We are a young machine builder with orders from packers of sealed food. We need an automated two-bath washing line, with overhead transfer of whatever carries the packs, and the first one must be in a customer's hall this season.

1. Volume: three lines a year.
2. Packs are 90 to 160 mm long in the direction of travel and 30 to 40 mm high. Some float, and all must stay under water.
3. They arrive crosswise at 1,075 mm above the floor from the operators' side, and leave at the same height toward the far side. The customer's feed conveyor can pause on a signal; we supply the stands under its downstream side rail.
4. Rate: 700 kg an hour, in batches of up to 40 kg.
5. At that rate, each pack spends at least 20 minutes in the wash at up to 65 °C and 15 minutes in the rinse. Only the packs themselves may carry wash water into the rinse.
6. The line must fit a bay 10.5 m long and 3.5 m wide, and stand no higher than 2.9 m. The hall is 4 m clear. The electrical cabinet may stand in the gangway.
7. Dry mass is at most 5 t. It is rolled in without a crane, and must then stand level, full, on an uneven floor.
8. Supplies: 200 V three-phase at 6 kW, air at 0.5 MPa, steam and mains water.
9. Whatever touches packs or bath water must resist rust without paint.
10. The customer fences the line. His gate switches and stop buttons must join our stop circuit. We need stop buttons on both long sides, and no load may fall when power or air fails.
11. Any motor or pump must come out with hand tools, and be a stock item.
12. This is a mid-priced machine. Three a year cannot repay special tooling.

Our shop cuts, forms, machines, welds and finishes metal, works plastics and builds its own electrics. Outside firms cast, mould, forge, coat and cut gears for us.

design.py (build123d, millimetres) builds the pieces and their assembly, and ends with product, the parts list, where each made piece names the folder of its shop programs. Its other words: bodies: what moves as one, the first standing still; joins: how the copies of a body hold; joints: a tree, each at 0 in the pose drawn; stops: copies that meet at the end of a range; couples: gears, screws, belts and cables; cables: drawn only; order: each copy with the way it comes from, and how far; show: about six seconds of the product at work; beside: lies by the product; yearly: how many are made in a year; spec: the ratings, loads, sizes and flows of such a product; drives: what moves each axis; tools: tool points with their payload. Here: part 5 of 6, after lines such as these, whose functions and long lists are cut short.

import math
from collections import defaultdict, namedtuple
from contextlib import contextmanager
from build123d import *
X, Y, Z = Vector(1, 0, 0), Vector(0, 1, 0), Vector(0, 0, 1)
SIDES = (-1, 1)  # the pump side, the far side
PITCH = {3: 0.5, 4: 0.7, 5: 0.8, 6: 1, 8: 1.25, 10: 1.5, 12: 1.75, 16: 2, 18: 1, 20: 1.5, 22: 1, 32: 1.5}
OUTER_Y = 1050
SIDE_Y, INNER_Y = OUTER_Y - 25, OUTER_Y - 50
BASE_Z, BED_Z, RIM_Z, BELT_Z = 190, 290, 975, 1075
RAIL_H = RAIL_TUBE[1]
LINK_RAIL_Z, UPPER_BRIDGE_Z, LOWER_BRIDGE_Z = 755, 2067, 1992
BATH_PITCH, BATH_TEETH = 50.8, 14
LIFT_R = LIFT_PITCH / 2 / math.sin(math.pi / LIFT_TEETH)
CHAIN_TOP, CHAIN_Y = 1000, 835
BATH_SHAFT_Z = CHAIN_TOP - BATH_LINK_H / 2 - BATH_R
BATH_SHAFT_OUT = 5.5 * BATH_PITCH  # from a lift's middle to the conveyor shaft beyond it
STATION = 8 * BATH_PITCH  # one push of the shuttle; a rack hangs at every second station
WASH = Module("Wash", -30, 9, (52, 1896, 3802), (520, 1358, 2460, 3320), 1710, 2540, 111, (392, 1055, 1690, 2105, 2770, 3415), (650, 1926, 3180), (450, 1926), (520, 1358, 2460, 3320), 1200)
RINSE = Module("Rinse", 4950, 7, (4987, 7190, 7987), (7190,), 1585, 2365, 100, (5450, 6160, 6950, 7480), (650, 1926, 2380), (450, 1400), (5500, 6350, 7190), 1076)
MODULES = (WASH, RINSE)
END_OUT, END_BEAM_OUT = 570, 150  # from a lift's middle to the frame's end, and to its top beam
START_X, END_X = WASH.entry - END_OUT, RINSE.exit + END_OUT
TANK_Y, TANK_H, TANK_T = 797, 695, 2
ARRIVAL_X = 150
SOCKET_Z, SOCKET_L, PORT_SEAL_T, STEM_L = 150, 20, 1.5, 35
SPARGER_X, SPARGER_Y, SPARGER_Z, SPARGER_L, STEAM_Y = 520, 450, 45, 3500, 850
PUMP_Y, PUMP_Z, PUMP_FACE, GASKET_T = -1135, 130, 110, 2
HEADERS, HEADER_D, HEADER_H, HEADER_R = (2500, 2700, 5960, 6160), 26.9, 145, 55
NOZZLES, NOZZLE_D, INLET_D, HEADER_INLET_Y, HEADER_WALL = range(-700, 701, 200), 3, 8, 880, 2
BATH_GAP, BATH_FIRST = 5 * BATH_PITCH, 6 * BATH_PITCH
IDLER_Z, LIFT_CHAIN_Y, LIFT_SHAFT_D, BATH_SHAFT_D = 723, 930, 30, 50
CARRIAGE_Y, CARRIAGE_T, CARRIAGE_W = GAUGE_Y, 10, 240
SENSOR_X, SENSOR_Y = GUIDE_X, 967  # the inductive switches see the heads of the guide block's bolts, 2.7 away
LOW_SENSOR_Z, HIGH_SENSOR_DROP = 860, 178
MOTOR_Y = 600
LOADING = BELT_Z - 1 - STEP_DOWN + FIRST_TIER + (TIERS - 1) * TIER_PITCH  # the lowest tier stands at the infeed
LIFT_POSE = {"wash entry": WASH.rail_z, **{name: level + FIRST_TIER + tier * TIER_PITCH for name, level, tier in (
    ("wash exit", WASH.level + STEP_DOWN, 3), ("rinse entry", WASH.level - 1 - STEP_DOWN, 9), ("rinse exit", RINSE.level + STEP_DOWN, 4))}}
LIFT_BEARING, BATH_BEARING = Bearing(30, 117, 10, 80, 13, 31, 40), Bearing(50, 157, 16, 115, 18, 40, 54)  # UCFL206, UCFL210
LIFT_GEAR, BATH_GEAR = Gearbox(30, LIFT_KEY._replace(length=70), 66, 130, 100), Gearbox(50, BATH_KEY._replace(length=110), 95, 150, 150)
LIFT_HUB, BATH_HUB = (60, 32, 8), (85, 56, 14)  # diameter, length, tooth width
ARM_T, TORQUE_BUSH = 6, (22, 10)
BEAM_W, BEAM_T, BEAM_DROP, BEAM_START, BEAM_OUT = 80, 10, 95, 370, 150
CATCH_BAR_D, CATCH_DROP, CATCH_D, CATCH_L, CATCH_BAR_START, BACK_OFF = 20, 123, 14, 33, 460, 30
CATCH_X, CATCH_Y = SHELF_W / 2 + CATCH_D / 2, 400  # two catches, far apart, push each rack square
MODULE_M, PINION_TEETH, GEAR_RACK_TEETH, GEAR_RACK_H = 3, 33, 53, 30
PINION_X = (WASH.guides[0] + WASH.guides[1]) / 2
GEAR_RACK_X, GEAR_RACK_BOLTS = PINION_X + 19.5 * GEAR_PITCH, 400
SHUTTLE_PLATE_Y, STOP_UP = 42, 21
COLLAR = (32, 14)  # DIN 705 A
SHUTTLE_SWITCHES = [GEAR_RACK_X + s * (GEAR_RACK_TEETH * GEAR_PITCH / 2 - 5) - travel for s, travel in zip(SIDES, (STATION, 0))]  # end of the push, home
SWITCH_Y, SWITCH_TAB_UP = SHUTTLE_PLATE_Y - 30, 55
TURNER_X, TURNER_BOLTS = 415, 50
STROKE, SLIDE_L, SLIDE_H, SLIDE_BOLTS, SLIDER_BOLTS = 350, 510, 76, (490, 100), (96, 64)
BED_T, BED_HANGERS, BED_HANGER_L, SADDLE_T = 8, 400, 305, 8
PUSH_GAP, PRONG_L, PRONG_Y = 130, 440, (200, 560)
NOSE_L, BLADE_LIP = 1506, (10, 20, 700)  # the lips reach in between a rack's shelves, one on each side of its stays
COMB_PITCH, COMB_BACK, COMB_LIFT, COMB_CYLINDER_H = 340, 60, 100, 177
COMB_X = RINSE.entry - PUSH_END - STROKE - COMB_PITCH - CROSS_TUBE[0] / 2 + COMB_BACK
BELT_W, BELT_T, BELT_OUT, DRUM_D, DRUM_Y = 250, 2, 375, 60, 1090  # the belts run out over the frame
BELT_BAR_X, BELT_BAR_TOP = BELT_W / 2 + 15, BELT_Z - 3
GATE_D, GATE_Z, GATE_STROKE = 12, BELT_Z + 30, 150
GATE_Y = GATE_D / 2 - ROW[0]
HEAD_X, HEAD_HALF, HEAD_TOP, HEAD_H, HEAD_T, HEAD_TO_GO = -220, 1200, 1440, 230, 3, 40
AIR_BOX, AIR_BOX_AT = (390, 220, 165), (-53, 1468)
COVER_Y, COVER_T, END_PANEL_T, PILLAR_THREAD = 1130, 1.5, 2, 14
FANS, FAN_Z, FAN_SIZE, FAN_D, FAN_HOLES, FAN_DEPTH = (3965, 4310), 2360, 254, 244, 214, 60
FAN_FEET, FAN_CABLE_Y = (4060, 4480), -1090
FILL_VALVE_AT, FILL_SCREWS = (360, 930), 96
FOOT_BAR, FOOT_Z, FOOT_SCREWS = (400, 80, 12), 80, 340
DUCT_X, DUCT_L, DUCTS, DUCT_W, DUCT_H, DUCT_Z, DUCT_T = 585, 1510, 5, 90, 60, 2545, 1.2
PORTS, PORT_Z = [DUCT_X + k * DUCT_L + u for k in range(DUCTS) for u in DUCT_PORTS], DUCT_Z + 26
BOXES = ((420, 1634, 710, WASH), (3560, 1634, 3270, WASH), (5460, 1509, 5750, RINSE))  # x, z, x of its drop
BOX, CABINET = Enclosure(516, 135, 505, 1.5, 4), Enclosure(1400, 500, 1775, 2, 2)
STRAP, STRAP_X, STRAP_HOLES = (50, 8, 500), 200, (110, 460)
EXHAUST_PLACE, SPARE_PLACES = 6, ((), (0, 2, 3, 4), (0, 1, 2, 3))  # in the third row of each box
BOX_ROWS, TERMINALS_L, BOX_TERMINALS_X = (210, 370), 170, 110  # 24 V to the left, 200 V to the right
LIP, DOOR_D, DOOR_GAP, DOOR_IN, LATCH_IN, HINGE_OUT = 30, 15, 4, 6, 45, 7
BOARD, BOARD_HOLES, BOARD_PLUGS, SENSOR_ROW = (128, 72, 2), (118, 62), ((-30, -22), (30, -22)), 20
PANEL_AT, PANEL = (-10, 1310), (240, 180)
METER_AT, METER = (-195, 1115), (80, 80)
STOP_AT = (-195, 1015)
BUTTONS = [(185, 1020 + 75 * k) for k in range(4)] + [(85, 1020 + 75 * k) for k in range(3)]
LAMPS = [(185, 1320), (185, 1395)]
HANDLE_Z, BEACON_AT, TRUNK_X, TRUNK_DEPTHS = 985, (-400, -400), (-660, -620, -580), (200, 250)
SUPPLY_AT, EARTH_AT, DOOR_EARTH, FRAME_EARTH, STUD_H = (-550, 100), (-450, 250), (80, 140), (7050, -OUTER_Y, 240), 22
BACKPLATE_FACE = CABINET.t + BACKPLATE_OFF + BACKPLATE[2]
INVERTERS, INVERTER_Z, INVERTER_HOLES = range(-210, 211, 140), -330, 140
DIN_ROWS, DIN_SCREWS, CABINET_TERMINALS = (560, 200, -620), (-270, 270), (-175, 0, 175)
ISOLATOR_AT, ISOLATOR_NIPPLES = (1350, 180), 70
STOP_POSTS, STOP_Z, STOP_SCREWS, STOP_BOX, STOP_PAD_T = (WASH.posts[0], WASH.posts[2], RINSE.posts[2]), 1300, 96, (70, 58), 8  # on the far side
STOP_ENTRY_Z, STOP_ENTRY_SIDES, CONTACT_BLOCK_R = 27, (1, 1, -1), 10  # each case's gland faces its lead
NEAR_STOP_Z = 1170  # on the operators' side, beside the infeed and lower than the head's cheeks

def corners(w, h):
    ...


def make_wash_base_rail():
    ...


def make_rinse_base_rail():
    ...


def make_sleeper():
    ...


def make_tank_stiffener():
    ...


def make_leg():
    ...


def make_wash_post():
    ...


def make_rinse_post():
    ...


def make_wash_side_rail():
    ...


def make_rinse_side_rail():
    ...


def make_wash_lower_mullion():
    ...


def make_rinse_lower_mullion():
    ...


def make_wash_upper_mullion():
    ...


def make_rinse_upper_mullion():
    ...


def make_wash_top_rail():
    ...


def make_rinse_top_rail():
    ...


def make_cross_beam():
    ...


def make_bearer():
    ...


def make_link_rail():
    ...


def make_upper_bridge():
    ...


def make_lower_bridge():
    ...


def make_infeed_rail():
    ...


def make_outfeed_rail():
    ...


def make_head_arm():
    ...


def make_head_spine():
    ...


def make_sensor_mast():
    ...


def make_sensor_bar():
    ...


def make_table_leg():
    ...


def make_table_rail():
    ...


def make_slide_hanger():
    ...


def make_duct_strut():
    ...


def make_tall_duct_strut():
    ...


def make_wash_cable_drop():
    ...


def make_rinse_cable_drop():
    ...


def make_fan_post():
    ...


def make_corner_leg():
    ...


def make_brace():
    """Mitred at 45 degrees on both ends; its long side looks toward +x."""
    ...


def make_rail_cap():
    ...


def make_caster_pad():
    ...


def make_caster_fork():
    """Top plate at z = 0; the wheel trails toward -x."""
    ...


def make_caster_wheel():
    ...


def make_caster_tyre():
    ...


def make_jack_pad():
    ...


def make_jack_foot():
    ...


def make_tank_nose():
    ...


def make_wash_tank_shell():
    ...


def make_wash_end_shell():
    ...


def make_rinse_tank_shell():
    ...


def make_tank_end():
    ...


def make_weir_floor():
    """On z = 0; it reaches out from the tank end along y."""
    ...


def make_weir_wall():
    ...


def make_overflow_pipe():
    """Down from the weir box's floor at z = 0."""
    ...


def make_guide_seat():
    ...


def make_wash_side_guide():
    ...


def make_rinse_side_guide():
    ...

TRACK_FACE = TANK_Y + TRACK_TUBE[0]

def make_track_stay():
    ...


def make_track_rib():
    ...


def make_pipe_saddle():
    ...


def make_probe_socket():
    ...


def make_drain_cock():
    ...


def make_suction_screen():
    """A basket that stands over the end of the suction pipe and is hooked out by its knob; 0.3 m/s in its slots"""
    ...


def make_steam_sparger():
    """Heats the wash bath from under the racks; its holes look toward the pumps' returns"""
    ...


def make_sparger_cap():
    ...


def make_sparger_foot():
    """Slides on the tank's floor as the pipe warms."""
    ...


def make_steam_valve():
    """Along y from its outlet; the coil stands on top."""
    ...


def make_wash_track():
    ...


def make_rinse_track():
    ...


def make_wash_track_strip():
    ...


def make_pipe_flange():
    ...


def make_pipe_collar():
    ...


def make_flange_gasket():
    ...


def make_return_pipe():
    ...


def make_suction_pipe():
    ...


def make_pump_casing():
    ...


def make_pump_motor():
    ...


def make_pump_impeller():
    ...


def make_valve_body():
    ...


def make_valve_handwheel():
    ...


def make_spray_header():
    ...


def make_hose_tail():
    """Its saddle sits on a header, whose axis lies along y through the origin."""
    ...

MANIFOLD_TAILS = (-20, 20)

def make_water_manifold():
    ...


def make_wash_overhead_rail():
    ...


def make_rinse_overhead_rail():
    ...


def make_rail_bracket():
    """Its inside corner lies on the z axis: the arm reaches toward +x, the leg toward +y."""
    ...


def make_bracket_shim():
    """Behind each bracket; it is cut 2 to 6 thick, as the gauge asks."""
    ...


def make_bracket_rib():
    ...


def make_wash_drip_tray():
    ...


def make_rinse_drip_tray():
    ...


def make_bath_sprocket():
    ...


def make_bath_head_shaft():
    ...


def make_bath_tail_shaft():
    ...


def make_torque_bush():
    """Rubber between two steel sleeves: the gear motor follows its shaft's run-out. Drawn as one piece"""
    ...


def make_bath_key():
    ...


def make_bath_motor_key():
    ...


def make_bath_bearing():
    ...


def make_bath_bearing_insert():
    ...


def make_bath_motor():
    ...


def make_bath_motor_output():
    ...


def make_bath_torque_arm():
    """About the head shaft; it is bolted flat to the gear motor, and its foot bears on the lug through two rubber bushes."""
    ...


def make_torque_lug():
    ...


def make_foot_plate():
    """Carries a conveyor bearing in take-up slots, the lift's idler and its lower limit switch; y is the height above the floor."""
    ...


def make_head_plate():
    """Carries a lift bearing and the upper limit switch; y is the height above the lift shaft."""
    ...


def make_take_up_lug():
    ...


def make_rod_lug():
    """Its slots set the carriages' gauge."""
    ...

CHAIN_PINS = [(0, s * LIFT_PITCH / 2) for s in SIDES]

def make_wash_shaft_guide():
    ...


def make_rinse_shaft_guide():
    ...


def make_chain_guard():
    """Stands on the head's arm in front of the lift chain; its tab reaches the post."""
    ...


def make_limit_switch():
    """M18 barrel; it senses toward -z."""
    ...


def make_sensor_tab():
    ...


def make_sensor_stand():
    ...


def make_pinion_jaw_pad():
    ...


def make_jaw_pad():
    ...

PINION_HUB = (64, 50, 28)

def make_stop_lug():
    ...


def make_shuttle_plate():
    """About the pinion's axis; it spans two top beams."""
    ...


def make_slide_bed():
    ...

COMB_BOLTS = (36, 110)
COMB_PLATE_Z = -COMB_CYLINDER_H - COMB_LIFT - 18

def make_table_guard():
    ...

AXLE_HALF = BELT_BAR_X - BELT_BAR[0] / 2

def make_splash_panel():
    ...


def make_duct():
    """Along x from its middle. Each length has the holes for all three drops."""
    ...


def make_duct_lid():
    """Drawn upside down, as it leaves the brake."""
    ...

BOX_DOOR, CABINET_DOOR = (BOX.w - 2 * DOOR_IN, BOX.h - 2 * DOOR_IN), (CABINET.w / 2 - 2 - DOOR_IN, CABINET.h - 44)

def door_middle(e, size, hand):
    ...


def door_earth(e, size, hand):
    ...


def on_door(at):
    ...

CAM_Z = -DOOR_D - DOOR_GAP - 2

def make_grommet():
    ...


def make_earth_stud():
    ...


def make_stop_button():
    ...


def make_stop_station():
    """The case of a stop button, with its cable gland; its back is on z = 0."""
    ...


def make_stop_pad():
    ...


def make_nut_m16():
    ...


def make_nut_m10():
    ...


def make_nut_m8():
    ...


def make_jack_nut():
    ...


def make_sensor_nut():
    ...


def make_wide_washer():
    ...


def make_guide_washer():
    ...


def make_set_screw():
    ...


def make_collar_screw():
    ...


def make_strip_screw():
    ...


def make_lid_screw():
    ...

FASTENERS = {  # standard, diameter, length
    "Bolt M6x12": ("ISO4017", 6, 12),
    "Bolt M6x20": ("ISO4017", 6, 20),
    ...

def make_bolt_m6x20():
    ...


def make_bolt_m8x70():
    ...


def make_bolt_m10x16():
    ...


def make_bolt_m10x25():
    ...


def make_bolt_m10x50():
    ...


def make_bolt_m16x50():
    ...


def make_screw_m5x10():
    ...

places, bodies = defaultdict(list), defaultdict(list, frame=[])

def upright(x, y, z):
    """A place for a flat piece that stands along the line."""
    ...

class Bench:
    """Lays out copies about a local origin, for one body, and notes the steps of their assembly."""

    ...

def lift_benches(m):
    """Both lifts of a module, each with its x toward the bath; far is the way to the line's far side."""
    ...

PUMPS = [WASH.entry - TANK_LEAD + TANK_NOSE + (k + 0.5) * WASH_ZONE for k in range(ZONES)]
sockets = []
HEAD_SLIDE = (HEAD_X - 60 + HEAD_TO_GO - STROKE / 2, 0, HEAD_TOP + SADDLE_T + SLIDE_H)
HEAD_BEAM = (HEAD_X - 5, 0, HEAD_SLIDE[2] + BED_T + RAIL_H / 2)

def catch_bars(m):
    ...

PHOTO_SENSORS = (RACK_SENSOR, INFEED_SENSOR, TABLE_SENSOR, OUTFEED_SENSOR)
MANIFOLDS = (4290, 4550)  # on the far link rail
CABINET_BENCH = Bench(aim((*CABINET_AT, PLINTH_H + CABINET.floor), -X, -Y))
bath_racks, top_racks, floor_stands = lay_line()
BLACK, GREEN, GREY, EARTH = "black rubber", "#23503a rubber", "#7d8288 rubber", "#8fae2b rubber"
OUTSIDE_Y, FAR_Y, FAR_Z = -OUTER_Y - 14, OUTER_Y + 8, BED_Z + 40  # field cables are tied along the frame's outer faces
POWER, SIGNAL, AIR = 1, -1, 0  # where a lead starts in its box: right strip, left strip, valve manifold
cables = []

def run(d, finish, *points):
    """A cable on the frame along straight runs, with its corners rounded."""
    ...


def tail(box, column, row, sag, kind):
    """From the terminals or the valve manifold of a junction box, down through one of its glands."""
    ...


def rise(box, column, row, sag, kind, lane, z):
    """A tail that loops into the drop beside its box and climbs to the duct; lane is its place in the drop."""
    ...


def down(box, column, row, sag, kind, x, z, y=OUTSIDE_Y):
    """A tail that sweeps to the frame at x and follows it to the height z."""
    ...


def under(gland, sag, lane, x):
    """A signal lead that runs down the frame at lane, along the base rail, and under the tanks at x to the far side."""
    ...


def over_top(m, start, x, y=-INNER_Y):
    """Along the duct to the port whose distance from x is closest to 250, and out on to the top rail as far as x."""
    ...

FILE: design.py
def wire_trunks():
    inlet = BOXES[2][2] + DUCT_L
    for box, (column, u) in enumerate(zip((7, 0, 7), TRUNK_X)):
        for row, (kind, finish, depth) in enumerate(zip((POWER, SIGNAL), (BLACK, GREY), TRUNK_DEPTHS)):
            start = rise(box, column, row, 150 + 30 * row, kind, ((14 - 28 * row) * (1 if column else -1), -22 + 14 * box), DUCT_Z + 50 - 14 * row)
            x, (_, y, z), strip_x = inlet + 14 - 28 * row, start[-1], CABINET_TERMINALS[box] + 50 - kind * CABINET.w / 4
            inside = [(u, CABINET.h + 150, depth), (u, CABINET.h - 80, depth), (u, CABINET.h - 240, depth + 100), (u, 110, depth + 100), (strip_x, 110, BACKPLATE_FACE + 25), (strip_x, CABINET.h / 2 + DIN_ROWS[2] - 25, BACKPLATE_FACE + 25)]
            run(14, finish, *start, (x, y, z), (x, y, DUCT_Z - 110), *map(CABINET_BENCH.point, inside))

def wire_top():
    lifts = zip((WASH, WASH, RINSE, RINSE), [lift for m in MODULES for lift in lift_benches(m)], ((0, 6, 0), (1, 1, 0), (2, 6, 0), (2, 5, 0)), (-15, 0, -15, 15))
    for m, (_, b, far), gland, lane in lifts:
        beam, terminals = b.point((-END_BEAM_OUT, 0, 0))[0], b.point((LIFT_R + LIFT_GEAR.half + 90, 0, 0))[0]
        y, z = MOTOR_Y + 82, m.top + 31
        run(8, BLACK, *over_top(m, rise(*gland, 210, POWER, (lane, 17), PORT_Z), beam), (beam, y, z), (terminals, y, z), (terminals, y, m.shaft_z + 35))
    for m, box in ((WASH, 0), (RINSE, 2)):
        beam, terminals, y = m.entry + m.guides[1], m.entry + PINION_X + LIFT_GEAR.half + 130, SHUTTLE_PLATE_Y + ARM_T + LIFT_GEAR.width / 2 + 82
        run(8, BLACK, *over_top(m, rise(box, 6, 1, 230, POWER, (0, 17), PORT_Z), beam), (beam, y, m.top + 31), (terminals + 90, y, m.top + 5), (terminals, y, m.top + 5))
        beam, (end, home), tip = m.entry + m.guides[0], [m.entry + x for x in SHUTTLE_SWITCHES], m.top - BEAM_DROP + BEAM_T / 2 + GEAR_RACK_H + 64.5
        run(6, BLACK, *over_top(m, rise(box, 5, 2, 270, SIGNAL, (-15, 28), PORT_Z), beam), (beam, SWITCH_Y, m.top + 55), (home, SWITCH_Y, m.top + 55), (home, SWITCH_Y, tip))
        run(6, BLACK, (end - 60, SWITCH_Y, m.top + 55), (end, SWITCH_Y, m.top + 55), (end, SWITCH_Y, tip))  # from a splitter
        x, z, shuttle = m.entry + TURNER_X - STATION / 2, m.top - CATCH_DROP, f"{m.name.lower()} shuttle"
        hose = run(8, GREEN, *over_top(m, rise(box, 5, 1, 250, AIR, (0, 28), PORT_Z), x, 12 - INNER_Y), (x, -880, m.top + 31), (x, -840, z), (x + 20, -760, z))
        hose.append([shuttle, [m.entry + TURNER_X, -CATCH_Y - 26, z], [0, 1, 0]])
        cables.append({"d": 8, "finish": GREEN, "through": [[shuttle, [m.entry + TURNER_X, s * (CATCH_Y - 26), z], [0, 1, 0]] for s in SIDES]})  # on to the far turner


def wire_sensors():
    tip = -SENSOR_Y - 62
    for m, far, box, column, lane in ((WASH, 1, 0, 0, 152), (WASH, -1, 1, 7, 3852), (RINSE, 1, 2, 0, 5170), (RINSE, -1, 2, 4, 7965)):
        x = (m.entry if far > 0 else m.exit) + far * SENSOR_X
        for row, z in enumerate((m.shaft_z - HIGH_SENSOR_DROP, LOW_SENSOR_Z)):
            sag = (230 if box == 0 else 70) + 20 * row
            run(6, BLACK, *down(box, column, row, sag, SIGNAL, lane, z, OUTSIDE_Y + 6), (x, OUTSIDE_Y + 6, z), (x, tip, z))
    for m in MODULES:  # the arrival sensor joins the lower limit switch's cable at a splitter
        x, y = m.exit - ARRIVAL_X, -TRACK_FACE - 30
        run(6, BLACK, (x, y, CHAIN_TOP - 66), (x, y, LOW_SENSOR_Z), (x, OUTSIDE_Y + 6, LOW_SENSOR_Z), (m.exit - SENSOR_X + 40, OUTSIDE_Y + 6, LOW_SENSOR_Z))
    rack, infeed, table, outfeed = (sensor.at + sensor.back * 48 for sensor in PHOTO_SENSORS)
    run(6, BLACK, *down(0, 1, 0, 260, SIGNAL, 147, rack.Z), (rack.X - 40, OUTSIDE_Y, rack.Z), rack - X * 40, rack)
    run(6, BLACK, *down(0, 0, 2, 305, SIGNAL, 92, infeed.Z), (infeed.X + 80, OUTSIDE_Y, infeed.Z), infeed + X * 35, infeed)
    run(6, BLACK, *tail(0, 4, 2, 400, SIGNAL), *[(STOP_POSTS[0] + u, -OUTER_Y - STOP_PAD_T - STOP_ENTRY_Z, NEAR_STOP_Z) for u in (150, CONTACT_BLOCK_R)])  # to the stop button beside the infeed
    run(6, BLACK, *down(1, 6, 0, 260, SIGNAL, 3960, table.Z, OUTSIDE_Y - 40), (table.X, OUTSIDE_Y - 40, table.Z), table)
    x = END_X - 80
    run(6, BLACK, *under((2, 3, 0), 80, 7985, x), (x, 950, FAR_Z), (x, FAR_Y, FAR_Z), (x, FAR_Y, 850), (outfeed.X + 40, outfeed.Y, 950), outfeed + X * 40, outfeed)
    for (x, _, z), (box, column, lane) in zip([at for at in sockets if at[1] > 0], ((0, 2, 135), (1, 5, 3945), (2, 1, 5150))):
        run(6, BLACK, *under((box, column, 0), 290, lane, x), (x, 950, z), (x, TANK_Y + SOCKET_L + PORT_SEAL_T + 76, z))
    for x, z, _, _ in BOXES:
        back, top = -OUTER_Y - STRAP[1], z + BOX_ROWS[0] + 25
        for u, v in ((x - 110 + u, z + BOX_ROWS[1] + v) for u, v in (*BOARD_PLUGS, (0, SENSOR_ROW))):
            run(6, GREY, (u, back - 28, top), (u, back - 75, v - 48), (u, back - 75, v), (u, back - 22, v))
        run(6, GREY, (x - 35, back - 28, top), (x - 35, back - 28, z + BOX_ROWS[1]), (x + 45, back - 28, z + BOX_ROWS[1]))  # to the valves' coils


def wire_far_side():
    """To the three stop buttons, the rinse bath's fill valve and the steam valve."""
    climb = lambda gland, sag, lane, x: [*under(gland, sag, lane, x), (x, 950, FAR_Z), (x, FAR_Y, FAR_Z)]
    for post, s, (gland, sag, lane) in zip(STOP_POSTS, STOP_ENTRY_SIDES, (((0, 2, 2), 335, 95), ((1, 1, 2), 305, 3865), ((2, 4, 2), 120, 7975))):
        entry = [(post + s * x, OUTER_Y + STOP_PAD_T + STOP_ENTRY_Z, STOP_Z) for x in (150, CONTACT_BLOCK_R)]
        run(6, BLACK, *climb(gland, sag, lane, entry[0][0]), (entry[0][0], FAR_Y, STOP_Z - 200), *entry)
    x, z = FILL_VALVE_AT
    run(6, BLACK, *climb((0, 3, 2), 365, 128, x - 100), (x - 100, FAR_Y, z + 250), (x, COVER_Y + 42, z + 250), (x, COVER_Y + 42, z + 160))
    x, z = PUMPS[-1] + SPARGER_X, BED_Z + SPARGER_Z + 75
    run(6, BLACK, *under((1, 5, 2), 275, 3880, x - 70), (x - 70, 950, z), (x - 20, STEAM_Y + 55, z))


def wire_low_motors():
    for x, (gland, lane, z) in zip(PUMPS, (((0, 3, 0), 120, 320), ((1, 4, 0), 3930, 320), ((1, 3, 0), 3975, 335))):
        run(8, BLACK, *down(*gland, 320, POWER, lane, z, OUTSIDE_Y + 6), (x + 95, OUTSIDE_Y + 6, z), (x + 95, PUMP_Y - 75, z), (x + 32, PUMP_Y - 75, z))
    for m, gland, lane, sag in ((WASH, (1, 2, 0), 4005, 350), (RINSE, (2, 2, 0), 7930, 110)):
        x, z = m.exit + BATH_SHAFT_OUT, BATH_SHAFT_Z - BATH_GEAR.half - 130
        across = [(x + 100, y, BED_Z + 150) for y in (OUTSIDE_Y, MOTOR_Y + 82)]
        run(10, BLACK, *down(*gland, sag, POWER, lane, BED_Z + 300), *across, (x, MOTOR_Y + 82, BED_Z + 190), (x, MOTOR_Y + 82, z))
    axle, z = BELT_OUT - BELT_BAR_X - 7, RIM_Z - 15
    for x, gland, lane, sag in ((WASH.entry - axle, (0, 4, 0), 105, 350), (RINSE.exit + axle, (2, 3, 1), 7945, 100)):
        run(6, BLACK, *down(*gland, sag, POWER, lane, z), (x, -DRUM_Y, z), (x, -DRUM_Y, BELT_Z - 38))
    for x, column in zip(FANS, (6, 5)):
        run(6, BLACK, *down(1, column, 1, 130, POWER, x, FAN_Z - 170), (x, FAN_CABLE_Y, FAN_Z - FAN_SIZE / 2))
    run(6, BLACK, *down(0, 3, 1, 150, SIGNAL, FILL_VALVE_AT[0], FILL_VALVE_AT[1] + 160, -COVER_Y - 42))


def pipe_air():
    x, y, z = AIR_BOX_AT[0] + 35, -OUTER_Y - AIR_BOX[1] / 2 - 40, AIR_BOX_AT[1] + AIR_BOX[2]
    run(10, GREEN, *down(0, 1, 1, 200, AIR, 70, z - 30, y), (x, y, z - 30))
    run(6, BLACK, *down(0, 5, 0, 215, SIGNAL, 20, z - 90, y), (x - 10, y, z - 90))
    for a, b in (((0, 4, 1, 270, AIR, (15, 28)), (1, 1, 1, 240, AIR, (-15, 28))), ((1, 2, 1, 260, AIR, (15, 28)), (2, 2, 1, 270, AIR, (15, 28)))):
        run(8, GREY, *rise(*a, DUCT_Z + 45), *rise(*b, DUCT_Z + 45)[::-1])
    for box in range(len(BOXES)):
        run(12, GREY, *tail(box, EXHAUST_PLACE, 2, 10, AIR))
    x, z = HEAD_SLIDE[0] + SLIDE_L / 2 - 10, HEAD_SLIDE[2] - SLIDE_H / 2
    run(8, GREEN, *down(0, 2, 1, 280, AIR, -15, z, -OUTER_Y - 70), (-15, -INNER_Y, z), (x, -INNER_Y, z), (x, -70, z))
    x, z = HEAD_BEAM[0], z + 25
    hose = run(8, GREEN, *down(0, 1, 2, 295, AIR, -30, z, -OUTER_Y - 70), (-30, -INNER_Y, z), (x, -INNER_Y, z), (x, -250, z), (HEAD_X - STROKE, -250, z))
    hose.append(["infeed pusher", [HEAD_X - STROKE - 80, -150, HEAD_TOP - 120], [0, 0, -1]])
    hose.append(["infeed pusher", [HEAD_X - GATE_STROKE - 40, GATE_Y, GATE_Z + 16], [0, 0, -1]])
    for m, box, column in ((WASH, 1, 3), (RINSE, 2, 1)):
        x, z = m.exit - PUSH_GAP - SLIDE_L + 10, m.deck - RAIL_H - BED_HANGER_L - BED_T - SLIDE_H / 2
        start = tail(box, column, 1, 100, AIR)
        run(8, GREEN, *start, (start[-1][0], -INNER_Y, start[-1][2]), (x, -INNER_Y, m.deck - 90), (x, -160, m.deck - 90), (x, -160, z), (x, -70, z))
    x, z = COMB_X + (STROKE - SLIDE_L) / 2 + 10, UPPER_BRIDGE_Z - RAIL_H - BED_HANGER_L - BED_T - SLIDE_H / 2
    run(10, GREEN, *down(1, 4, 1, 190, AIR, x, z), (x, -70, z))
    cables.append({"d": 8, "finish": GREEN, "through": [["frame", [x, -70, z - 20], [0, -1, 0]], ["frame", [x + 245, -400, z - 20], [0.5, 0, -1]], ["comb travel", [COMB_X, -74, z - 130], [0, 1, 0]]]})


def pipe_water():
    (x, z), mz = FILL_VALVE_AT, LINK_RAIL_Z + 15
    for s, mx, headers in zip(SIDES, MANIFOLDS, (HEADERS[:2], HEADERS[2:])):
        y, behind, lane = s * (COVER_Y + 42), s * (COVER_Y - 28), 795 + 15 * s
        run(18, GREEN, (x - 70, y, z), (x - 250, y, z), (x - 250, behind, 700), (x - 200, behind, 60), (x - 200, lane, 60), (mx - 185, lane, 60), (mx - 185, 900, mz), (mx - 175, SIDE_Y, mz), (mx - 75, SIDE_Y, mz))
        for k, (u, header) in enumerate(zip(MANIFOLD_TAILS, headers)):
            top = RIM_Z + HEADER_H + 130 + 20 * k
            run(14, GREEN, (mx + u, SIDE_Y - 45, mz), (mx + u, 900, mz), (mx + u, 982, top - 120), (mx + u, 982, top), (header, 982, top), (header, HEADER_INLET_Y, top), (header, HEADER_INLET_Y, RIM_Z + HEADER_H + 48))


def wire_cabinet():
    quarter, (upper, middle, lower) = CABINET.w / 4, DIN_ROWS
    at = lambda x, y, z=30: CABINET_BENCH.point((x, y + CABINET.h / 2, z + BACKPLATE_FACE))
    link = lambda d, finish, x0, y0, y, x1, y1: run(d, finish, at(x0, y0), at(x0, y), at(x1, y), at(x1, y1))
    x, z = SUPPLY_AT[0], SUPPLY_AT[1] - BACKPLATE_FACE
    wall, height, depth = CABINET.w / 2, ISOLATOR_AT[0] - CABINET.h / 2, ISOLATOR_AT[1] - BACKPLATE_FACE
    inlet, outlet = (height + s * ISOLATOR_NIPPLES / 2 for s in SIDES)
    run(20, BLACK, at(x, -1025, -500), at(x, -985, -100), at(x, -985, z), at(x, -720, z), at(wall - 130, -720, depth), at(wall - 130, inlet, depth), at(wall - 5, inlet, depth))  # site supply
    run(20, BLACK, at(wall - 5, outlet, depth), at(wall - 130, outlet, depth), at(wall - 130, 760, depth), at(-545, 760), at(-545, upper + 65))  # isolator to the breaker
    link(10, BLACK, -quarter - 200, upper - 65, upper - 130, -quarter - 60, upper - 45)  # breaker to the first contactor
    link(10, BLACK, -quarter - 60, upper + 45, upper + 110, -quarter + 60, upper + 45)  # on to the second
    link(10, BLACK, -quarter + 50, upper - 45, upper - 150, -quarter - 150, middle + 42)  # to the branch breakers
    link(10, BLACK, -quarter + 70, upper - 45, upper - 180, quarter - 150, middle + 50)  # to the motor starters
    link(6, BLACK, -quarter - 180, upper - 65, upper - 100, -quarter + 190, upper - 42)  # to the control breaker
    link(6, BLACK, -quarter + 190, upper + 42, upper + 110, quarter - 240, upper + 62)  # on to the power supply
    link(6, GREY, quarter - 220, upper + 62, upper + 110, quarter - 120, upper + 50)  # 24 V to the PLC
    link(6, GREY, quarter + 100, upper - 50, upper - 150, quarter + 190, middle + 50)  # PLC to the safety relay
    link(6, GREY, quarter + 170, middle + 50, middle + 110, -quarter + 82, upper - 45)  # safety relay to the contactors' coils
    link(6, GREY, quarter + 190, middle - 50, middle - 120, quarter + 140, lower + 25)  # safety relay to the signal strips
    run(6, GREY, at(quarter - 20, upper - 50), at(quarter - 20, middle + 50))  # PLC to the starters' coils
    run(6, GREY, at(quarter + 60, upper - 50), at(quarter + 60, INVERTER_Z + 62))  # PLC to the inverters' bus
    for k, x in enumerate(CABINET_TERMINALS):
        y, z = lower + 110, 40 + 12 * k
        run(10, GREY, at(quarter + 230, upper - 50, z), at(quarter + 280, upper - 200, z), at(quarter + 280, y, z), at(quarter + x, y, z), at(quarter + x, lower + 25))  # PLC to the signal strips
        link(8, BLACK, quarter - 155 + 15 * k, middle - 50, lower + 85 - 10 * k, x - quarter + 75, lower + 25)  # motor starters to the power strips
    inverters = [s * quarter + x for s in SIDES for x in INVERTERS]
    for k, (x, terminal) in enumerate(zip(inverters, (-240, -120, -40, 40, 110, 145, 180, 215))):
        link(6, BLACK, -quarter - 150 + 48 * k if k != 2 else -quarter - 40, middle - 42, middle - 330 + 25 * k, x + 20, INVERTER_Z + 62)
        link(6, BLACK, x + 20, INVERTER_Z - 62, INVERTER_Z - 110 - 8 * k, terminal - quarter, lower + 25)
    for a, b in zip(inverters, inverters[1:]):
        run(5, GREY, at(a + 36, INVERTER_Z), at(b - 36, INVERTER_Z))
    run(6, GREY, at(quarter, upper + 50), at(quarter, 800), at(BEACON_AT[0], 800, -BEACON_AT[1] - BACKPLATE_FACE), at(BEACON_AT[0], CABINET.h / 2 - 8, -BEACON_AT[1] - BACKPLATE_FACE))
    face = CABINET.depth + CABINET.t + DOOR_GAP + DOOR_D - BACKPLATE_FACE
    for (x, y), spot, depth in [((quarter + 180, middle), STOP_AT, 45), ((quarter + 200, upper), PANEL_AT, 50), ((quarter + 160, upper), METER_AT, 70),
                                *(((quarter + 120 - 20 * k, upper), spot, 45) for k, spot in enumerate(BUTTONS + LAMPS))]:
        u, v = on_door(spot)
        loom = run(5, GREY, at(x, y, 115 if y == middle else 90), at(x, y, 170), at(CABINET.w / 2 - 70, y, 200), at(CABINET.w / 2 - 70, v - 250, 250))
        loom.append(["right door", at(CABINET.w / 2 - 90, v - 60, face - 100), CABINET_BENCH.way(Y)])
        loom.append(["right door", at(door_middle(CABINET, CABINET_DOOR, 1).X + u, v, face - depth), CABINET_BENCH.way(Z)])


def wire_earth():
    """From the supply's earth core to the main stud, and on to both backplates, the five doors and the frame."""
    (x, z), b = EARTH_AT, CABINET_BENCH
    bond = lambda bench, *points: run(5, EARTH, *map(bench.point, points))
    bond(b, (SUPPLY_AT[0], 60, SUPPLY_AT[1]), (x, 90, z), (x, STUD_H, z))
    for s, name in zip(SIDES, ("left door", "right door")):
        u, w = s * (CABINET.w / 4 + 170), BACKPLATE_FACE + 25
        bond(b, (x, 12, z - 6), (x, 12, z - 90), (u, 12, z - 90), (u, 150, w), (u, CABINET.h / 2 + DIN_ROWS[2] - 25, w))
        bond(b, (x, 12, z + 6), (x, 12, z + 150), (s * 560, 12, z + 150), (s * 560, 90, z + 150)).append([name, b.point(door_earth(CABINET, CABINET_DOOR, s) - Z * STUD_H), b.way(Z)])
    run(6, EARTH, b.point((x, -CABINET.floor - STUD_H, z)), b.point((x, -75, z)), b.point((-CABINET.w / 2 - 100, -75, z)), Vector(FRAME_EARTH) - Y * 100, Vector(FRAME_EARTH) - Y * STUD_H)
    for k, (x, z, _, _) in enumerate(BOXES, 1):
        b = Bench(upright(x, -OUTER_Y - STRAP[1], z))
        bond(b, (100, BOX_ROWS[0], 49), (100, BOX_ROWS[0], 110), (100, 70, 110), (170, 70, 110)).append([f"box door {k}", b.point(door_earth(BOX, BOX_DOOR, 1) - Z * STUD_H), b.way(Z)])


for wire in (wire_earth, wire_trunks, wire_top, wire_sensors, wire_far_side, wire_low_motors, pipe_air, pipe_water, wire_cabinet):
    wire()


# ---------------------------------------------------------------- parts list

STAINLESS = "stainless steel 304"


def thread(d, start, end, male=False, at=((0, 0),)):
    return [{"male": male, "d": d, "pitch": PITCH[d], "from": [x, y, start], "to": [x, y, end]} for x, y in at]


def radial(d, outer, inner, z):
    return [{"male": False, "d": d, "pitch": PITCH[d], "from": [-outer / 2, 0, z], "to": [-inner / 2, 0, z]}]


def unit(name, grams, finish="stainless steel", material=STAINLESS, threads=None):
    return {"bought": name, "grams": grams, "finish": finish, "material": material, **({"threads": threads} if threads else {})}


ALUMINIUM = ("aluminium", "aluminium 6061-T6")
MOTOR_GREY = ("#8d949b paint", "aluminium A380")
DEVICE_GREY, DEVICE_BLACK = ("#c9cbc8 plastic", "PC V0"), ("#2a2c2e plastic", "PC V0")
CASTER = "heavy swivel caster 150 x 50 mm, polyurethane tread, 600 kg"
PUMP = "in-line centrifugal pump 40A with mechanical seal and motor 200 V 400 W, 150 L/min at 8 m"
VALVE = "bronze gate valve JIS B 2011 10K 40A, non-rising stem"
THERMOMETER = "dial thermometer 0 to 120 C, M20 x 1.5"
FILL = "solenoid fill valve with strainer, 24 V 8 W"
LIFT_MOTOR = "hollow-shaft gear motor 200 V 400 W, gearbox 1:100, spring brake and encoder, IP65"
BATH_MOTOR = "hollow-shaft gear motor 200 V 400 W, gearbox 1:500, torque limiter, IP65"
SHUTTLE_MOTOR = "right-angle gear motor 200 V 400 W, gearbox 1:50, spring brake and encoder, IP65"
IDLER = "idler sprocket 50-20 with sealed ball bearing"
TURNER = "rotary air actuator 90 degrees, 1.8 N m at 0.5 MPa, with sleeve coupling"
PUSH_SLIDE = "guided rodless air cylinder 40 x 350 with cushions and reed switches"
COMB_SLIDE = "guided rodless air cylinder 50 x 350 with cushions and reed switches"
COMB_JACK = "guided air cylinder 50 x 100 with rod lock and reed switches"
DRUM, ROLLER = "drum motor 60 x 266, 200 V 40 W", "idler roller 60 x 266"
GATE = "round air cylinder 25 x 150 with reed switches"
FAN = "axial fan 254 mm with finger guard and motor 200 V 60 W"
HINGE, LATCH, HANDLE = "enclosure hinge 60 mm, screw-on leaf and weld-on knuckle", "key-locked quarter-turn lock with wing knob, IP65", "key-locked quarter-turn lock with lever handle"
HMI, BEACON = "touch panel 8.4 inch, 24 V 12 W", "amber beacon with buzzer, 24 V 5 W"
M22 = thread(22, 0, -14, True)

BOUGHT = {
    "Caster fork": unit(CASTER, 1700, "#3f7d5c paint", "mild steel S235"),
    "Caster wheel": unit(CASTER, 1050, "#4b4f48 paint", "cast iron"),
    "Caster tyre": unit(CASTER, 380, "#b5654a plastic", "PA6"),
    "Jack foot": unit("levelling foot M20 x 1.5 x 180, 25 kN", 780, threads=thread(20, BASE_Z + 25, 34, True)),
    "Jack nut": unit("lock nut M20 x 1.5", 38, threads=thread(20, 0, 10)),
    "Sensor nut": unit("lock nut M18 x 1", 8, threads=thread(18, 0, 4)),
    "Levelling screw": unit("levelling foot M12 x 115", 170, threads=thread(12, 135, 20, True)),
    "Thermometer": unit(THERMOMETER, 450, "#3c4440 paint", threads=thread(20, 0, -14, True)),
    "Thermometer dial": unit(THERMOMETER, 20, "white paint"),
    "Level probe": unit("level and temperature probe M20 x 1.5, 24 V 1 W", 180, threads=thread(20, 0, -14, True)),
    "Drain cock": unit("ball cock 50A with weld end", 1600),
    "Suction screen": unit("slotted strainer basket 150 with knob", 1000),
    "Port seal": unit("bonded sealing washer for M20, stainless with EPDM lip", 3),
    "Steam valve": unit("solenoid steam valve 20A with weld ends, normally shut, 24 V 10 W", 1200),
    "Hose tail": unit("weld-on hose tail 12 mm", 30),
    "Pump casing": unit(PUMP, 8000),
    "Pump motor": unit(PUMP, 6000, "#5d6685 paint", "aluminium A380"),
    "Pump impeller": unit(PUMP, 2000),
    "Valve body": unit(VALVE, 6000, "#b9ab8a metal", "brass CC754S"),
    "Valve handwheel": unit(VALVE, 350, "#cf5a4a paint", "cast iron"),
    "Fill valve": unit(FILL, 1400),
    "Fill valve coil": unit(FILL, 250, "#7f9bd6 plastic", "PBT-GF30 V0"),
    "Lift sprocket": unit("sprocket 50B20, bore 30 with keyway", 850, threads=radial(8, LIFT_HUB[0], LIFT_SHAFT_D, LIFT_HUB[1] / 2)),
    "Bath sprocket": unit("sprocket 2080B14, bore 50 with keyway", 5500, threads=radial(8, BATH_HUB[0], BATH_SHAFT_D, BATH_HUB[1] / 2)),
    "Pinion": unit("spur pinion module 3, 33 teeth, bore 30 with keyway", 1900, threads=radial(8, PINION_HUB[0], LIFT_SHAFT_D, PINION_HUB[1] / 2)),
    "Gear rack": unit("gear rack module 3, 30 x 30 x 500", 3100, threads=thread(6, 0, 14, at=[(s * GEAR_RACK_BOLTS / 2, 0) for s in SIDES])),
    "Idler race": unit(IDLER, 40),
    "Idler sprocket": unit(IDLER, 420),
    "Wash lift chain": unit("roller chain 50 stainless, 242 links", 4000),
    "Rinse lift chain": unit("roller chain 50 stainless, 220 links", 3600),
    "Wash bath chain": unit("conveyor chain C2080 stainless, 180 links", 21200),
    "Rinse bath chain": unit("conveyor chain C2080 stainless, 148 links", 17700),
    "Chain attachment": unit("attachment link for roller chain 50, extended pins M5", 25, threads=thread(5, -CARRIAGE_T - 6, -6, True, CHAIN_PINS)),
    "Lift key": unit("parallel key DIN 6885 A 8 x 7 x 32", 13),
    "Lift motor key": unit("parallel key DIN 6885 A 8 x 7 x 70", 30),
    "Bath key": unit("parallel key DIN 6885 A 14 x 9 x 56", 52),
    "Bath motor key": unit("parallel key DIN 6885 A 14 x 9 x 110", 106),
    "Lift bearing": unit("flange bearing unit UCFL206 stainless, sealed", 650),
    "Lift bearing insert": unit("flange bearing unit UCFL206 stainless, sealed", 300, threads=radial(6, 40, LIFT_SHAFT_D, LIFT_BEARING.width - 4.5)),
    "Bath bearing": unit("flange bearing unit UCFL210 stainless, sealed", 1400),
    "Bath bearing insert": unit("flange bearing unit UCFL210 stainless, sealed", 800, threads=radial(6, 68, BATH_SHAFT_D, BATH_BEARING.width - 4.5)),
    "Lift motor": unit(LIFT_MOTOR, 14000, *MOTOR_GREY, thread(10, 0, 22, at=corners(LIFT_GEAR.holes, LIFT_GEAR.holes))),
    "Lift motor output": unit(LIFT_MOTOR, 2000, threads=radial(6, LIFT_SHAFT_D + 20, LIFT_SHAFT_D, LIFT_GEAR.width + 6)),
    "Bath motor": unit(BATH_MOTOR, 27000, *MOTOR_GREY, thread(10, 0, 22, at=corners(BATH_GEAR.holes, BATH_GEAR.holes))),
    "Bath motor output": unit(BATH_MOTOR, 3500, threads=radial(6, BATH_SHAFT_D + 20, BATH_SHAFT_D, BATH_GEAR.width + 6)),
    "Shuttle motor": unit(SHUTTLE_MOTOR, 13000, *MOTOR_GREY, thread(10, 0, 22, at=corners(LIFT_GEAR.holes, LIFT_GEAR.holes))),
    "Shuttle motor shaft": unit(SHUTTLE_MOTOR, 3000),
    "Limit switch": unit("inductive proximity sensor M18, flush, range 8 mm, 24 V 0.3 W", 70, threads=thread(18, 0, 50, True)),
    "Buffer": unit("rubber buffer 20 x 40 with M6 stud", 25, "black rubber", "rubber NBR", thread(6, 0, -10, True)),
    "Photo sensor": unit("photoelectric sensor M18, 24 V 0.5 W", 60, threads=thread(18, 0, 45, True)),
    "Water manifold": unit("weld-on water manifold with two hose tails", 500),
    "Torque bush": unit("rubber-metal bush 10 x 22 x 10", 15, "black rubber"),
    "Thrust collar": unit("shaft collar DIN 705 A 20", 50, threads=radial(6, COLLAR[0], CATCH_BAR_D, COLLAR[1] / 2)),
    "Catch bush": unit("polymer plain bearing 20 x 23 x 10", 2, "#55585a plastic", "PA6"),
    "Turner": unit(TURNER, 650, *ALUMINIUM, thread(6, 23, 11, at=[(s * TURNER_BOLTS / 2, 0) for s in SIDES])),
    "Turner shaft": unit(TURNER, 150),
    "Push cylinder": unit(PUSH_SLIDE, 4500, *ALUMINIUM, thread(8, 0, -18, at=corners(*SLIDE_BOLTS))),
    "Push slider": unit(PUSH_SLIDE, 2400, *ALUMINIUM, thread(8, -SLIDE_H, 16 - SLIDE_H, at=corners(*SLIDER_BOLTS))),
    "Comb cylinder": unit(COMB_SLIDE, 5200, *ALUMINIUM, thread(8, 0, -18, at=corners(*SLIDE_BOLTS))),
    "Comb slider": unit(COMB_SLIDE, 2600, *ALUMINIUM, thread(8, -SLIDE_H, 16 - SLIDE_H, at=corners(*SLIDER_BOLTS))),
    "Lift cylinder": unit(COMB_JACK, 3800, *ALUMINIUM),
    "Lift cylinder rod": unit(COMB_JACK, 2200, threads=thread(8, COMB_PLATE_Z, COMB_PLATE_Z + 16, at=corners(*COMB_BOLTS))),
    "Gate cylinder": unit(GATE, 350, threads=thread(20, 0, -18, True)),
    "Gate rod": unit(GATE, 230),
    "Drum motor": unit(DRUM, 2600, threads=thread(8, AXLE_HALF, AXLE_HALF - 18) + thread(8, -AXLE_HALF, 18 - AXLE_HALF)),
    "Drum shell": unit(DRUM, 1300),
    "Roller axle": unit(ROLLER, 1100, threads=thread(8, AXLE_HALF, AXLE_HALF - 18) + thread(8, -AXLE_HALF, 18 - AXLE_HALF)),
    "Roller shell": unit(ROLLER, 1300),
    "Belt": unit("food conveyor belt 250 x 2, closed by a hinge fastener", 2700, "#24523f rubber", "TPU"),
    "Head knob": unit("mushroom knob 56 with M6 stud", 45, "#33352f plastic", "PA6", thread(6, 0, -6, True)),
    "Fan": unit(FAN, 1600, *ALUMINIUM, thread(5, 0, 12, at=corners(FAN_HOLES, FAN_HOLES))),
    "Fan rotor": unit(FAN, 500, *ALUMINIUM),
    "Air unit": unit("air filter and regulator with dump valve, 24 V 2 W", 900, *ALUMINIUM, thread(5, 0, -12, at=[(-50, 0), (50, 0)])),
    "Hinge leaf": unit(HINGE, 70),
    "Hinge knuckle": unit(HINGE, 20),
    "Latch housing": unit(LATCH, 45, threads=M22),
    "Latch knob": unit(LATCH, 50, threads=thread(5, CAM_Z - 3, CAM_Z + 10)),
    "Handle housing": unit(HANDLE, 45, threads=M22),
    "Door handle": unit(HANDLE, 80, "#3d4038 paint", "zinc", thread(5, CAM_Z - 3, CAM_Z + 10)),
    "Latch cam": unit("ramped cam for a quarter-turn lock", 15),
    "Earth stud": unit("weld-on earth stud M6 with nut and toothed washer", 25),
    "Supply gland": unit("cable gland M32 x 1.5, IP68", 30, "black plastic", "PA6", thread(32, 0, -10, True)),
    "Gland nut": unit("lock nut M32 x 1.5", 6, "black plastic", "PA6", thread(32, 0, 7)),
    "Grommet": unit("rubber grommet for a 26 mm hole", 3, "black rubber", "rubber EPDM"),
    "Panel nut": unit("panel nut M22 x 1", 8, threads=thread(22, 0, 5)),
    "Gland": unit("cable gland M20 x 1.5, IP68", 12, "black plastic", "PA6", thread(20, 0, -8, True)),
    "Box rail": unit("top-hat rail 35 x 7.5 x 420, stainless", 150),
    "Cabinet rail": unit("top-hat rail 35 x 7.5 x 560", 200, "zinc steel", "steel DC01"),
    "Terminal strip": unit("rail terminal blocks, 25 ways with earth, 500 V 24 A", 300, *DEVICE_GREY),
    "Signal strip": unit("two-level rail terminal blocks, 50 ways with screen clamp, 24 V", 400, "#5f7fb8 plastic", "PC V0"),
    "Blanking plug": unit("blanking plug M20 x 1.5, IP68", 5, "black plastic", "PA6", thread(20, 0, -8, True)),
    "Exhaust silencer": unit("bulkhead air exhaust silencer M20 x 1.5 for a 12 mm hose", 15, "#c9cbc8 plastic", "PA6", thread(20, 0, -8, True)),
    "Cable port": unit("membrane grommet for a 70 mm hole", 25, "#6c6f6a rubber", "rubber EPDM"),
    "Isolator": unit("enclosed padlockable isolator switch, 3 poles, 200 V 40 A, IP65", 550, *DEVICE_GREY, thread(32, 0, -11, True, [(0, s * ISOLATOR_NIPPLES / 2) for s in SIDES])),
    "Stop station": unit("case for one 22 mm button, IP65, with cable gland", 140, "#e0c020 plastic", "PC V0", thread(22, STOP_BOX[1], STOP_BOX[1] - 6)),
    "Valve manifold": unit("air valve manifold, five 5/2 valves with ducted exhaust, 24 V 5 W", 700, *DEVICE_GREY),
    "Main breaker": unit("isolating earth-leakage breaker, 3 poles, 200 V 30 A", 800, *DEVICE_BLACK),
    "Branch breakers": unit("bank of eight circuit breakers, 3 poles, 200 V 6 A", 2600, *DEVICE_GREY),
    "Control breaker": unit("circuit breaker, 2 poles, 200 V 4 A", 230, *DEVICE_GREY),
    "Contactor": unit("safety contactor 200 V 32 A, coil 24 V 3 W", 500, *DEVICE_GREY),
    "Motor starters": unit("bank of six motor starters with motor-protective breakers, 200 V 4 A", 2400, *DEVICE_GREY),
    "Power supply": unit("power supply 200 V to 24 V 10 A", 900, *ALUMINIUM),
    "Controller": unit("PLC with input, output and counter modules, 24 V 30 W", 1800, *DEVICE_BLACK),
    "Safety relay": unit("two-channel safety relay PL d, 24 V 3 W", 300, "#e0c020 plastic", "PC V0"),
    "Inverter": unit("inverter 200 V 3 A with brake output and bus port", 900, *DEVICE_BLACK),
    "Board carrier": unit("rail carrier for a 128 x 72 board", 50, "#3c8a55 plastic", "PA6 V0", thread(3, 18, 10, at=corners(*BOARD_HOLES))),
    "Touch panel": unit(HMI, 1100, "#9a9c96 plastic", "PC-ABS V0", thread(4, 0, 8, at=[(s * (PANEL[0] / 2 - 8), 0) for s in SIDES])),
    "Touch screen": unit(HMI, 130, "#26262e plastic", "PC"),
    "Temperature controller": unit("two-loop temperature controller, 24 V 4 W", 200, "#20302e plastic", "PC V0", thread(4, 0, 8, at=[(s * (METER[0] / 2 - 8), 0) for s in SIDES])),
    "Push button": unit("push button 22 mm, 24 V", 45, "#565a55 plastic", "PA6 V0", M22),
    "Pilot lamp": unit("pilot lamp 22 mm, LED 24 V 0.5 W", 35, "white plastic", "PC V0", M22),
    "Stop button": unit("twist-release emergency stop button 22 mm, two channels, 24 V", 70, "#b8402e plastic", "PA6 V0", M22),
    "Beacon base": unit(BEACON, 450, "white plastic", "ABS", thread(20, 0, -12, True)),
    "Beacon dome": unit(BEACON, 90, "#c9971c plastic", "PC"),
    "Wide washer": unit("large washer 8.4 x 24 x 2, DIN 9021", 6),
    "Guide washer": unit("extra large washer 6.6 x 22 x 2, ISO 7094", 5),
    "Nut M16": {"bought": "ISO4032 M16", "material": STAINLESS},
    "Nut M12": {"bought": "ISO4032 M12", "material": STAINLESS},
    "Nut M10": {"bought": "ISO4032 M10", "material": STAINLESS},
    "Nut M8": {"bought": "ISO4032 M8", "material": STAINLESS},
    "Washer M10": {"bought": "ISO7089 M10", "material": STAINLESS},
    "Nut M5": {"bought": "ISO4032 M5", "material": STAINLESS},
    "Set screw": {"bought": "ISO4026 M8x12", "material": STAINLESS},
    "Collar screw": {"bought": "ISO4026 M6x6", "material": STAINLESS},
    "Cross pin": {"bought": "ISO2338 5x30", "material": STAINLESS},
    "Strip screw": {"bought": "ISO10642 M4x10", "material": STAINLESS},
    "Lid screw": {"bought": "TAPPING 4.2x9.5", "material": STAINLESS},
    **{name: {"bought": f"{standard} M{d}x{length}", "material": STAINLESS} for name, (standard, d, length) in FASTENERS.items()},
}

PAINTED = "#c4c6c8 paint"
MATERIALS = {  # of made pieces that are not bare stainless steel: material, finish
    **dict.fromkeys(("Cabinet wrap", "Cabinet roof", "Cabinet floor", "Cabinet front", "Cabinet hinge strip", "Left door", "Right door"), ("steel DC01", PAINTED)),
    **dict.fromkeys(("Plinth rail", "Plinth tie", "Plinth post", "Backplate bearer"), ("mild steel S235", PAINTED)),
    **{f"{m.name} {kind} strip": ("HDPE", "white plastic") for m in MODULES for kind in ("track", "rail")},
    **dict.fromkeys(("Guide block", "Guide jaw"), ("acetal (POM)", "white plastic")),
    "Backplate": ("aluminium 5052-H32", "aluminium"),
    "Rack hanger": (STAINLESS, "#6f7470 metal"),  # bare and pickled
    "Flange gasket": ("rubber EPDM", "black rubber"),
    **dict.fromkeys(("Box seal", "Cabinet seal"), ("foam", "black rubber")),
    "Sensor board": ("FR4", "green plastic"),
}


TAPPED = {"Foot bar": {"threads": thread(12, -FOOT_BAR[2] / 2, FOOT_BAR[2] / 2, at=[(s * FOOT_SCREWS / 2, 0) for s in SIDES])}}


def made(name):
    material, finish = MATERIALS.get(name, (STAINLESS, "stainless steel"))
    return {"folder": name.lower().replace(" ", "_").replace("-", "_"), "material": material, "finish": finish, **TAPPED.get(name, {})}


def copies(name, piece):
    return [place * piece for place in places[name]]


SHOW = [
    {"move": {"wash entry lift": LOADING - WASH.rail_z, "infeed pusher": HEAD_TO_GO - STROKE, "comb lift": COMB_LIFT, "infeed belt": 540}, "seconds": 1.3},
    {"move": {"row gate": GATE_STROKE, "infeed belt": 720}, "seconds": 0.4},
    {"move": {"row gate": 0}, "seconds": 0.3},
    {"move": {"infeed pusher": HEAD_TO_GO, "unloader": STROKE, "discharge pusher": STROKE}, "seconds": 1},
    {"move": {"infeed pusher": HEAD_TO_GO - STROKE, "unloader": 0, "discharge pusher": 0}, "seconds": 0.7},
    {"move": {"comb lift": 0, "outfeed belt": 180}, "seconds": 0.4},
    {"move": {"comb travel": STROKE, "wash shuttle": -STATION, "rinse shuttle": -STATION, **dict.fromkeys(top_racks, -STATION), **dict.fromkeys(bath_racks, BATH_GAP),
              **dict.fromkeys(("wash conveyor", "rinse conveyor"), round(360 * BATH_GAP / BATH_PITCH / BATH_TEETH, 1)), "outfeed belt": 720,
              **dict.fromkeys(("pump 1", "pump 2", "pump 3", "fan 1", "fan 2"), 1080)}, "seconds": 1.5},
    {"move": {"comb travel": STROKE - 2 * BLADE_LIP[0]}, "seconds": 0.2},  # its lips leave the rack before it rises
    {"move": {"comb lift": COMB_LIFT, **dict.fromkeys(catch_bars(WASH) + catch_bars(RINSE), 90)}, "seconds": 0.4},
    {"move": {"comb travel": 0, "wash shuttle": 0, "rinse shuttle": 0, "wash entry lift": CHAIN_TOP - WASH.rail_z, "rinse entry lift": CHAIN_TOP - LIFT_POSE["rinse entry"],
              "wash exit lift": WASH.rail_z - LIFT_POSE["wash exit"], "rinse exit lift": RINSE.rail_z - LIFT_POSE["rinse exit"]}, "seconds": 1.5},
]

if __name__ == "__main__":
    assembly = Compound(children=[
        *copies("Wash base rail", make_wash_base_rail()),  # Wash base rail
        *copies("Rinse base rail", make_rinse_base_rail()),  # Rinse base rail
        *copies("Sleeper", make_sleeper()),  # Sleeper
        *copies("Caster pad", make_caster_pad()),  # Caster pad
        *copies("Jack pad", make_jack_pad()),  # Jack pad
        *copies("Jack nut", make_jack_nut()),  # Jack nut
        *copies("Jack foot", make_jack_foot()),  # Jack foot
        *copies("Caster fork", make_caster_fork()),  # Caster fork
        *copies("Caster wheel", make_caster_wheel()),  # Caster wheel
        *copies("Caster tyre", make_caster_tyre()),  # Caster tyre
        *copies("Bolt M10x16", make_bolt_m10x16()),  # Bolt M10x16
        *copies("Tank end", make_tank_end()),  # Tank end
        *copies("Tank nose", make_tank_nose()),  # Tank nose
        *copies("Wash tank shell", make_wash_tank_shell()),  # Wash tank shell
        *copies("Probe socket", make_probe_socket()),  # Probe socket
        *copies("Drain cock", make_drain_cock()),  # Drain cock
        *copies("Wash end shell", make_wash_end_shell()),  # Wash end shell
        *copies("Steam sparger", make_steam_sparger()),  # Steam sparger
        *copies("Sparger cap", make_sparger_cap()),  # Sparger cap
        *copies("Sparger foot", make_sparger_foot()),  # Sparger foot
        *copies("Steam valve", make_steam_valve()),  # Steam valve

        *copies("Tank stiffener", make_tank_stiffener()),  # Tank stiffener
        *copies("Weir floor", make_weir_floor()),  # Weir floor
        *copies("Weir wall", make_weir_wall()),  # Weir wall
        *copies("Overflow pipe", make_overflow_pipe()),  # Overflow pipe
        *copies("Wash track", make_wash_track()),  # Wash track
        *copies("Track rib", make_track_rib()),  # Track rib
        *copies("Guide seat", make_guide_seat()),  # Guide seat
        *copies("Wash side guide", make_wash_side_guide()),  # Wash side guide
        *copies("Guide washer", make_guide_washer()),  # Guide washer
        *copies("Bolt M6x20", make_bolt_m6x20()),  # Bolt M6x20
        *copies("Rinse tank shell", make_rinse_tank_shell()),  # Rinse tank shell
        *copies("Rinse track", make_rinse_track()),  # Rinse track
        *copies("Rinse side guide", make_rinse_side_guide()),  # Rinse side guide
        *copies("Pipe saddle", make_pipe_saddle()),  # Pipe saddle
        *copies("Suction pipe", make_suction_pipe()),  # Suction pipe
        *copies("Pipe collar", make_pipe_collar()),  # Pipe collar
        *copies("Pipe flange", make_pipe_flange()),  # Pipe flange
        *copies("Return pipe", make_return_pipe()),  # Return pipe
        *copies("Suction screen", make_suction_screen()),  # Suction screen
        *copies("Pump casing", make_pump_casing()),  # Pump casing
        *copies("Pump motor", make_pump_motor()),  # Pump motor
        *copies("Pump impeller", make_pump_impeller()),  # Pump impeller
        *copies("Flange gasket", make_flange_gasket()),  # Flange gasket
        *copies("Valve body", make_valve_body()),  # Valve body
        *copies("Valve handwheel", make_valve_handwheel()),  # Valve handwheel
        *copies("Bolt M16x50", make_bolt_m16x50()),  # Bolt M16x50
        *copies("Nut M16", make_nut_m16()),  # Nut M16
        *copies("Wash post", make_wash_post()),  # Wash post
        *copies("Leg", make_leg()),  # Leg
        *copies("Bolt M8x70", make_bolt_m8x70()),  # Bolt M8x70
        *copies("Nut M8", make_nut_m8()),  # Nut M8
        *copies("Wash side rail", make_wash_side_rail()),  # Wash side rail
        *copies("Wash lower mullion", make_wash_lower_mullion()),  # Wash lower mullion
        *copies("Wash upper mullion", make_wash_upper_mullion()),  # Wash upper mullion
        *copies("Wash top rail", make_wash_top_rail()),  # Wash top rail
        *copies("Rail cap", make_rail_cap()),  # Rail cap
        *copies("Track stay", make_track_stay()),  # Track stay
        *copies("Brace", make_brace()),  # Brace
        *copies("Foot plate", make_foot_plate()),  # Foot plate
        *copies("Head plate", make_head_plate()),  # Head plate
        *copies("Rod lug", make_rod_lug()),  # Rod lug
        *copies("Take-up lug", make_take_up_lug()),  # Take-up lug
        *copies("Spray header", make_spray_header()),  # Spray header
        *copies("Hose tail", make_hose_tail()),  # Hose tail
        *copies("Bearer", make_bearer()),  # Bearer
        *copies("Slide hanger", make_slide_hanger()),  # Slide hanger
        *copies("Slide bed", make_slide_bed()),  # Slide bed
        *copies("Wash shaft guide", make_wash_shaft_guide()),  # Wash shaft guide
        *copies("Wash drip tray", make_wash_drip_tray()),  # Wash drip tray
        *copies("Bracket shim", make_bracket_shim()),  # Bracket shim
        *copies("Rail bracket", make_rail_bracket()),  # Rail bracket
        *copies("Bracket rib", make_bracket_rib()),  # Bracket rib
        *copies("Wide washer", make_wide_washer()),  # Wide washer
        *copies("Wash overhead rail", make_wash_overhead_rail()),  # Wash overhead rail
        *copies("Cross beam", make_cross_beam()),  # Cross beam
        *copies("Jaw pad", make_jaw_pad()),  # Jaw pad
        *copies("Shuttle plate", make_shuttle_plate()),  # Shuttle plate
        *copies("Pinion jaw pad", make_pinion_jaw_pad()),  # Pinion jaw pad
        *copies("Stop lug", make_stop_lug()),  # Stop lug
        *copies("Sensor tab", make_sensor_tab()),  # Sensor tab
        *copies("Rinse post", make_rinse_post()),  # Rinse post
        *copies("Rinse side rail", make_rinse_side_rail()),  # Rinse side rail
        *copies("Rinse lower mullion", make_rinse_lower_mullion()),  # Rinse lower mullion
        *copies("Rinse upper mullion", make_rinse_upper_mullion()),  # Rinse upper mullion
        *copies("Rinse top rail", make_rinse_top_rail()),  # Rinse top rail
        *copies("Rinse shaft guide", make_rinse_shaft_guide()),  # Rinse shaft guide
        *copies("Rinse drip tray", make_rinse_drip_tray()),  # Rinse drip tray
        *copies("Rinse overhead rail", make_rinse_overhead_rail()),  # Rinse overhead rail
        *copies("Link rail", make_link_rail()),  # Link rail
        *copies("Upper bridge", make_upper_bridge()),  # Upper bridge
        *copies("Lower bridge", make_lower_bridge()),  # Lower bridge
        *copies("Table leg", make_table_leg()),  # Table leg
        *copies("Table rail", make_table_rail()),  # Table rail
        *copies("Table guard", make_table_guard()),  # Table guard
        *copies("Corner leg", make_corner_leg()),  # Corner leg
        *copies("Infeed rail", make_infeed_rail()),  # Infeed rail
        *copies("Outfeed rail", make_outfeed_rail()),  # Outfeed rail
        *copies("Head arm", make_head_arm()),  # Head arm
        *copies("Chain guard", make_chain_guard()),  # Chain guard
        *copies("Fan post", make_fan_post()),  # Fan post
        *copies("Head spine", make_head_spine()),  # Head spine
        *copies("Sensor mast", make_sensor_mast()),  # Sensor mast
        *copies("Sensor bar", make_sensor_bar()),  # Sensor bar
        *copies("Splash panel", make_splash_panel()),  # Splash panel
        *copies("Duct strut", make_duct_strut()),  # Duct strut
        *copies("Tall duct strut", make_tall_duct_strut()),  # Tall duct strut
        *copies("Wash cable drop", make_wash_cable_drop()),  # Wash cable drop
        *copies("Rinse cable drop", make_rinse_cable_drop()),  # Rinse cable drop
        *copies("Duct", make_duct()),  # Duct
        *copies("Grommet", make_grommet()),  # Grommet
        *copies("Duct lid", make_duct_lid()),  # Duct lid
        *copies("Lid screw", make_lid_screw()),  # Lid screw
        *copies("Sensor stand", make_sensor_stand()),  # Sensor stand
        *copies("Earth stud", make_earth_stud()),  # Earth stud
        *copies("Water manifold", make_water_manifold()),  # Water manifold
        *copies("Stop pad", make_stop_pad()),  # Stop pad
        *copies("Stop station", make_stop_station()),  # Stop station
        *copies("Screw M5x10", make_screw_m5x10()),  # Screw M5x10
        *copies("Stop button", make_stop_button()),  # Stop button
        *copies("Wash track strip", make_wash_track_strip()),  # Wash track strip
        *copies("Strip screw", make_strip_screw()),  # Strip screw
        *copies("Bath tail shaft", make_bath_tail_shaft()),  # Bath tail shaft
        *copies("Bath key", make_bath_key()),  # Bath key
        *copies("Bath sprocket", make_bath_sprocket()),  # Bath sprocket
        *copies("Set screw", make_set_screw()),  # Set screw
        *copies("Bath bearing", make_bath_bearing()),  # Bath bearing
        *copies("Bath bearing insert", make_bath_bearing_insert()),  # Bath bearing insert
        *copies("Collar screw", make_collar_screw()),  # Collar screw
        *copies("Nut M10", make_nut_m10()),  # Nut M10
        *copies("Bolt M10x50", make_bolt_m10x50()),  # Bolt M10x50
        *copies("Bath torque arm", make_bath_torque_arm()),  # Bath torque arm
        *copies("Torque lug", make_torque_lug()),  # Torque lug
        *copies("Torque bush", make_torque_bush()),  # Torque bush
        *copies("Bath head shaft", make_bath_head_shaft()),  # Bath head shaft
        *copies("Bath motor key", make_bath_motor_key()),  # Bath motor key
        *copies("Bath motor", make_bath_motor()),  # Bath motor
        *copies("Bath motor output", make_bath_motor_output()),  # Bath motor output
        *copies("Bolt M10x25", make_bolt_m10x25()),  # Bolt M10x25
        *copies("Limit switch", make_limit_switch()),  # Limit switch
        *copies("Sensor nut", make_sensor_nut()),  # Sensor nut
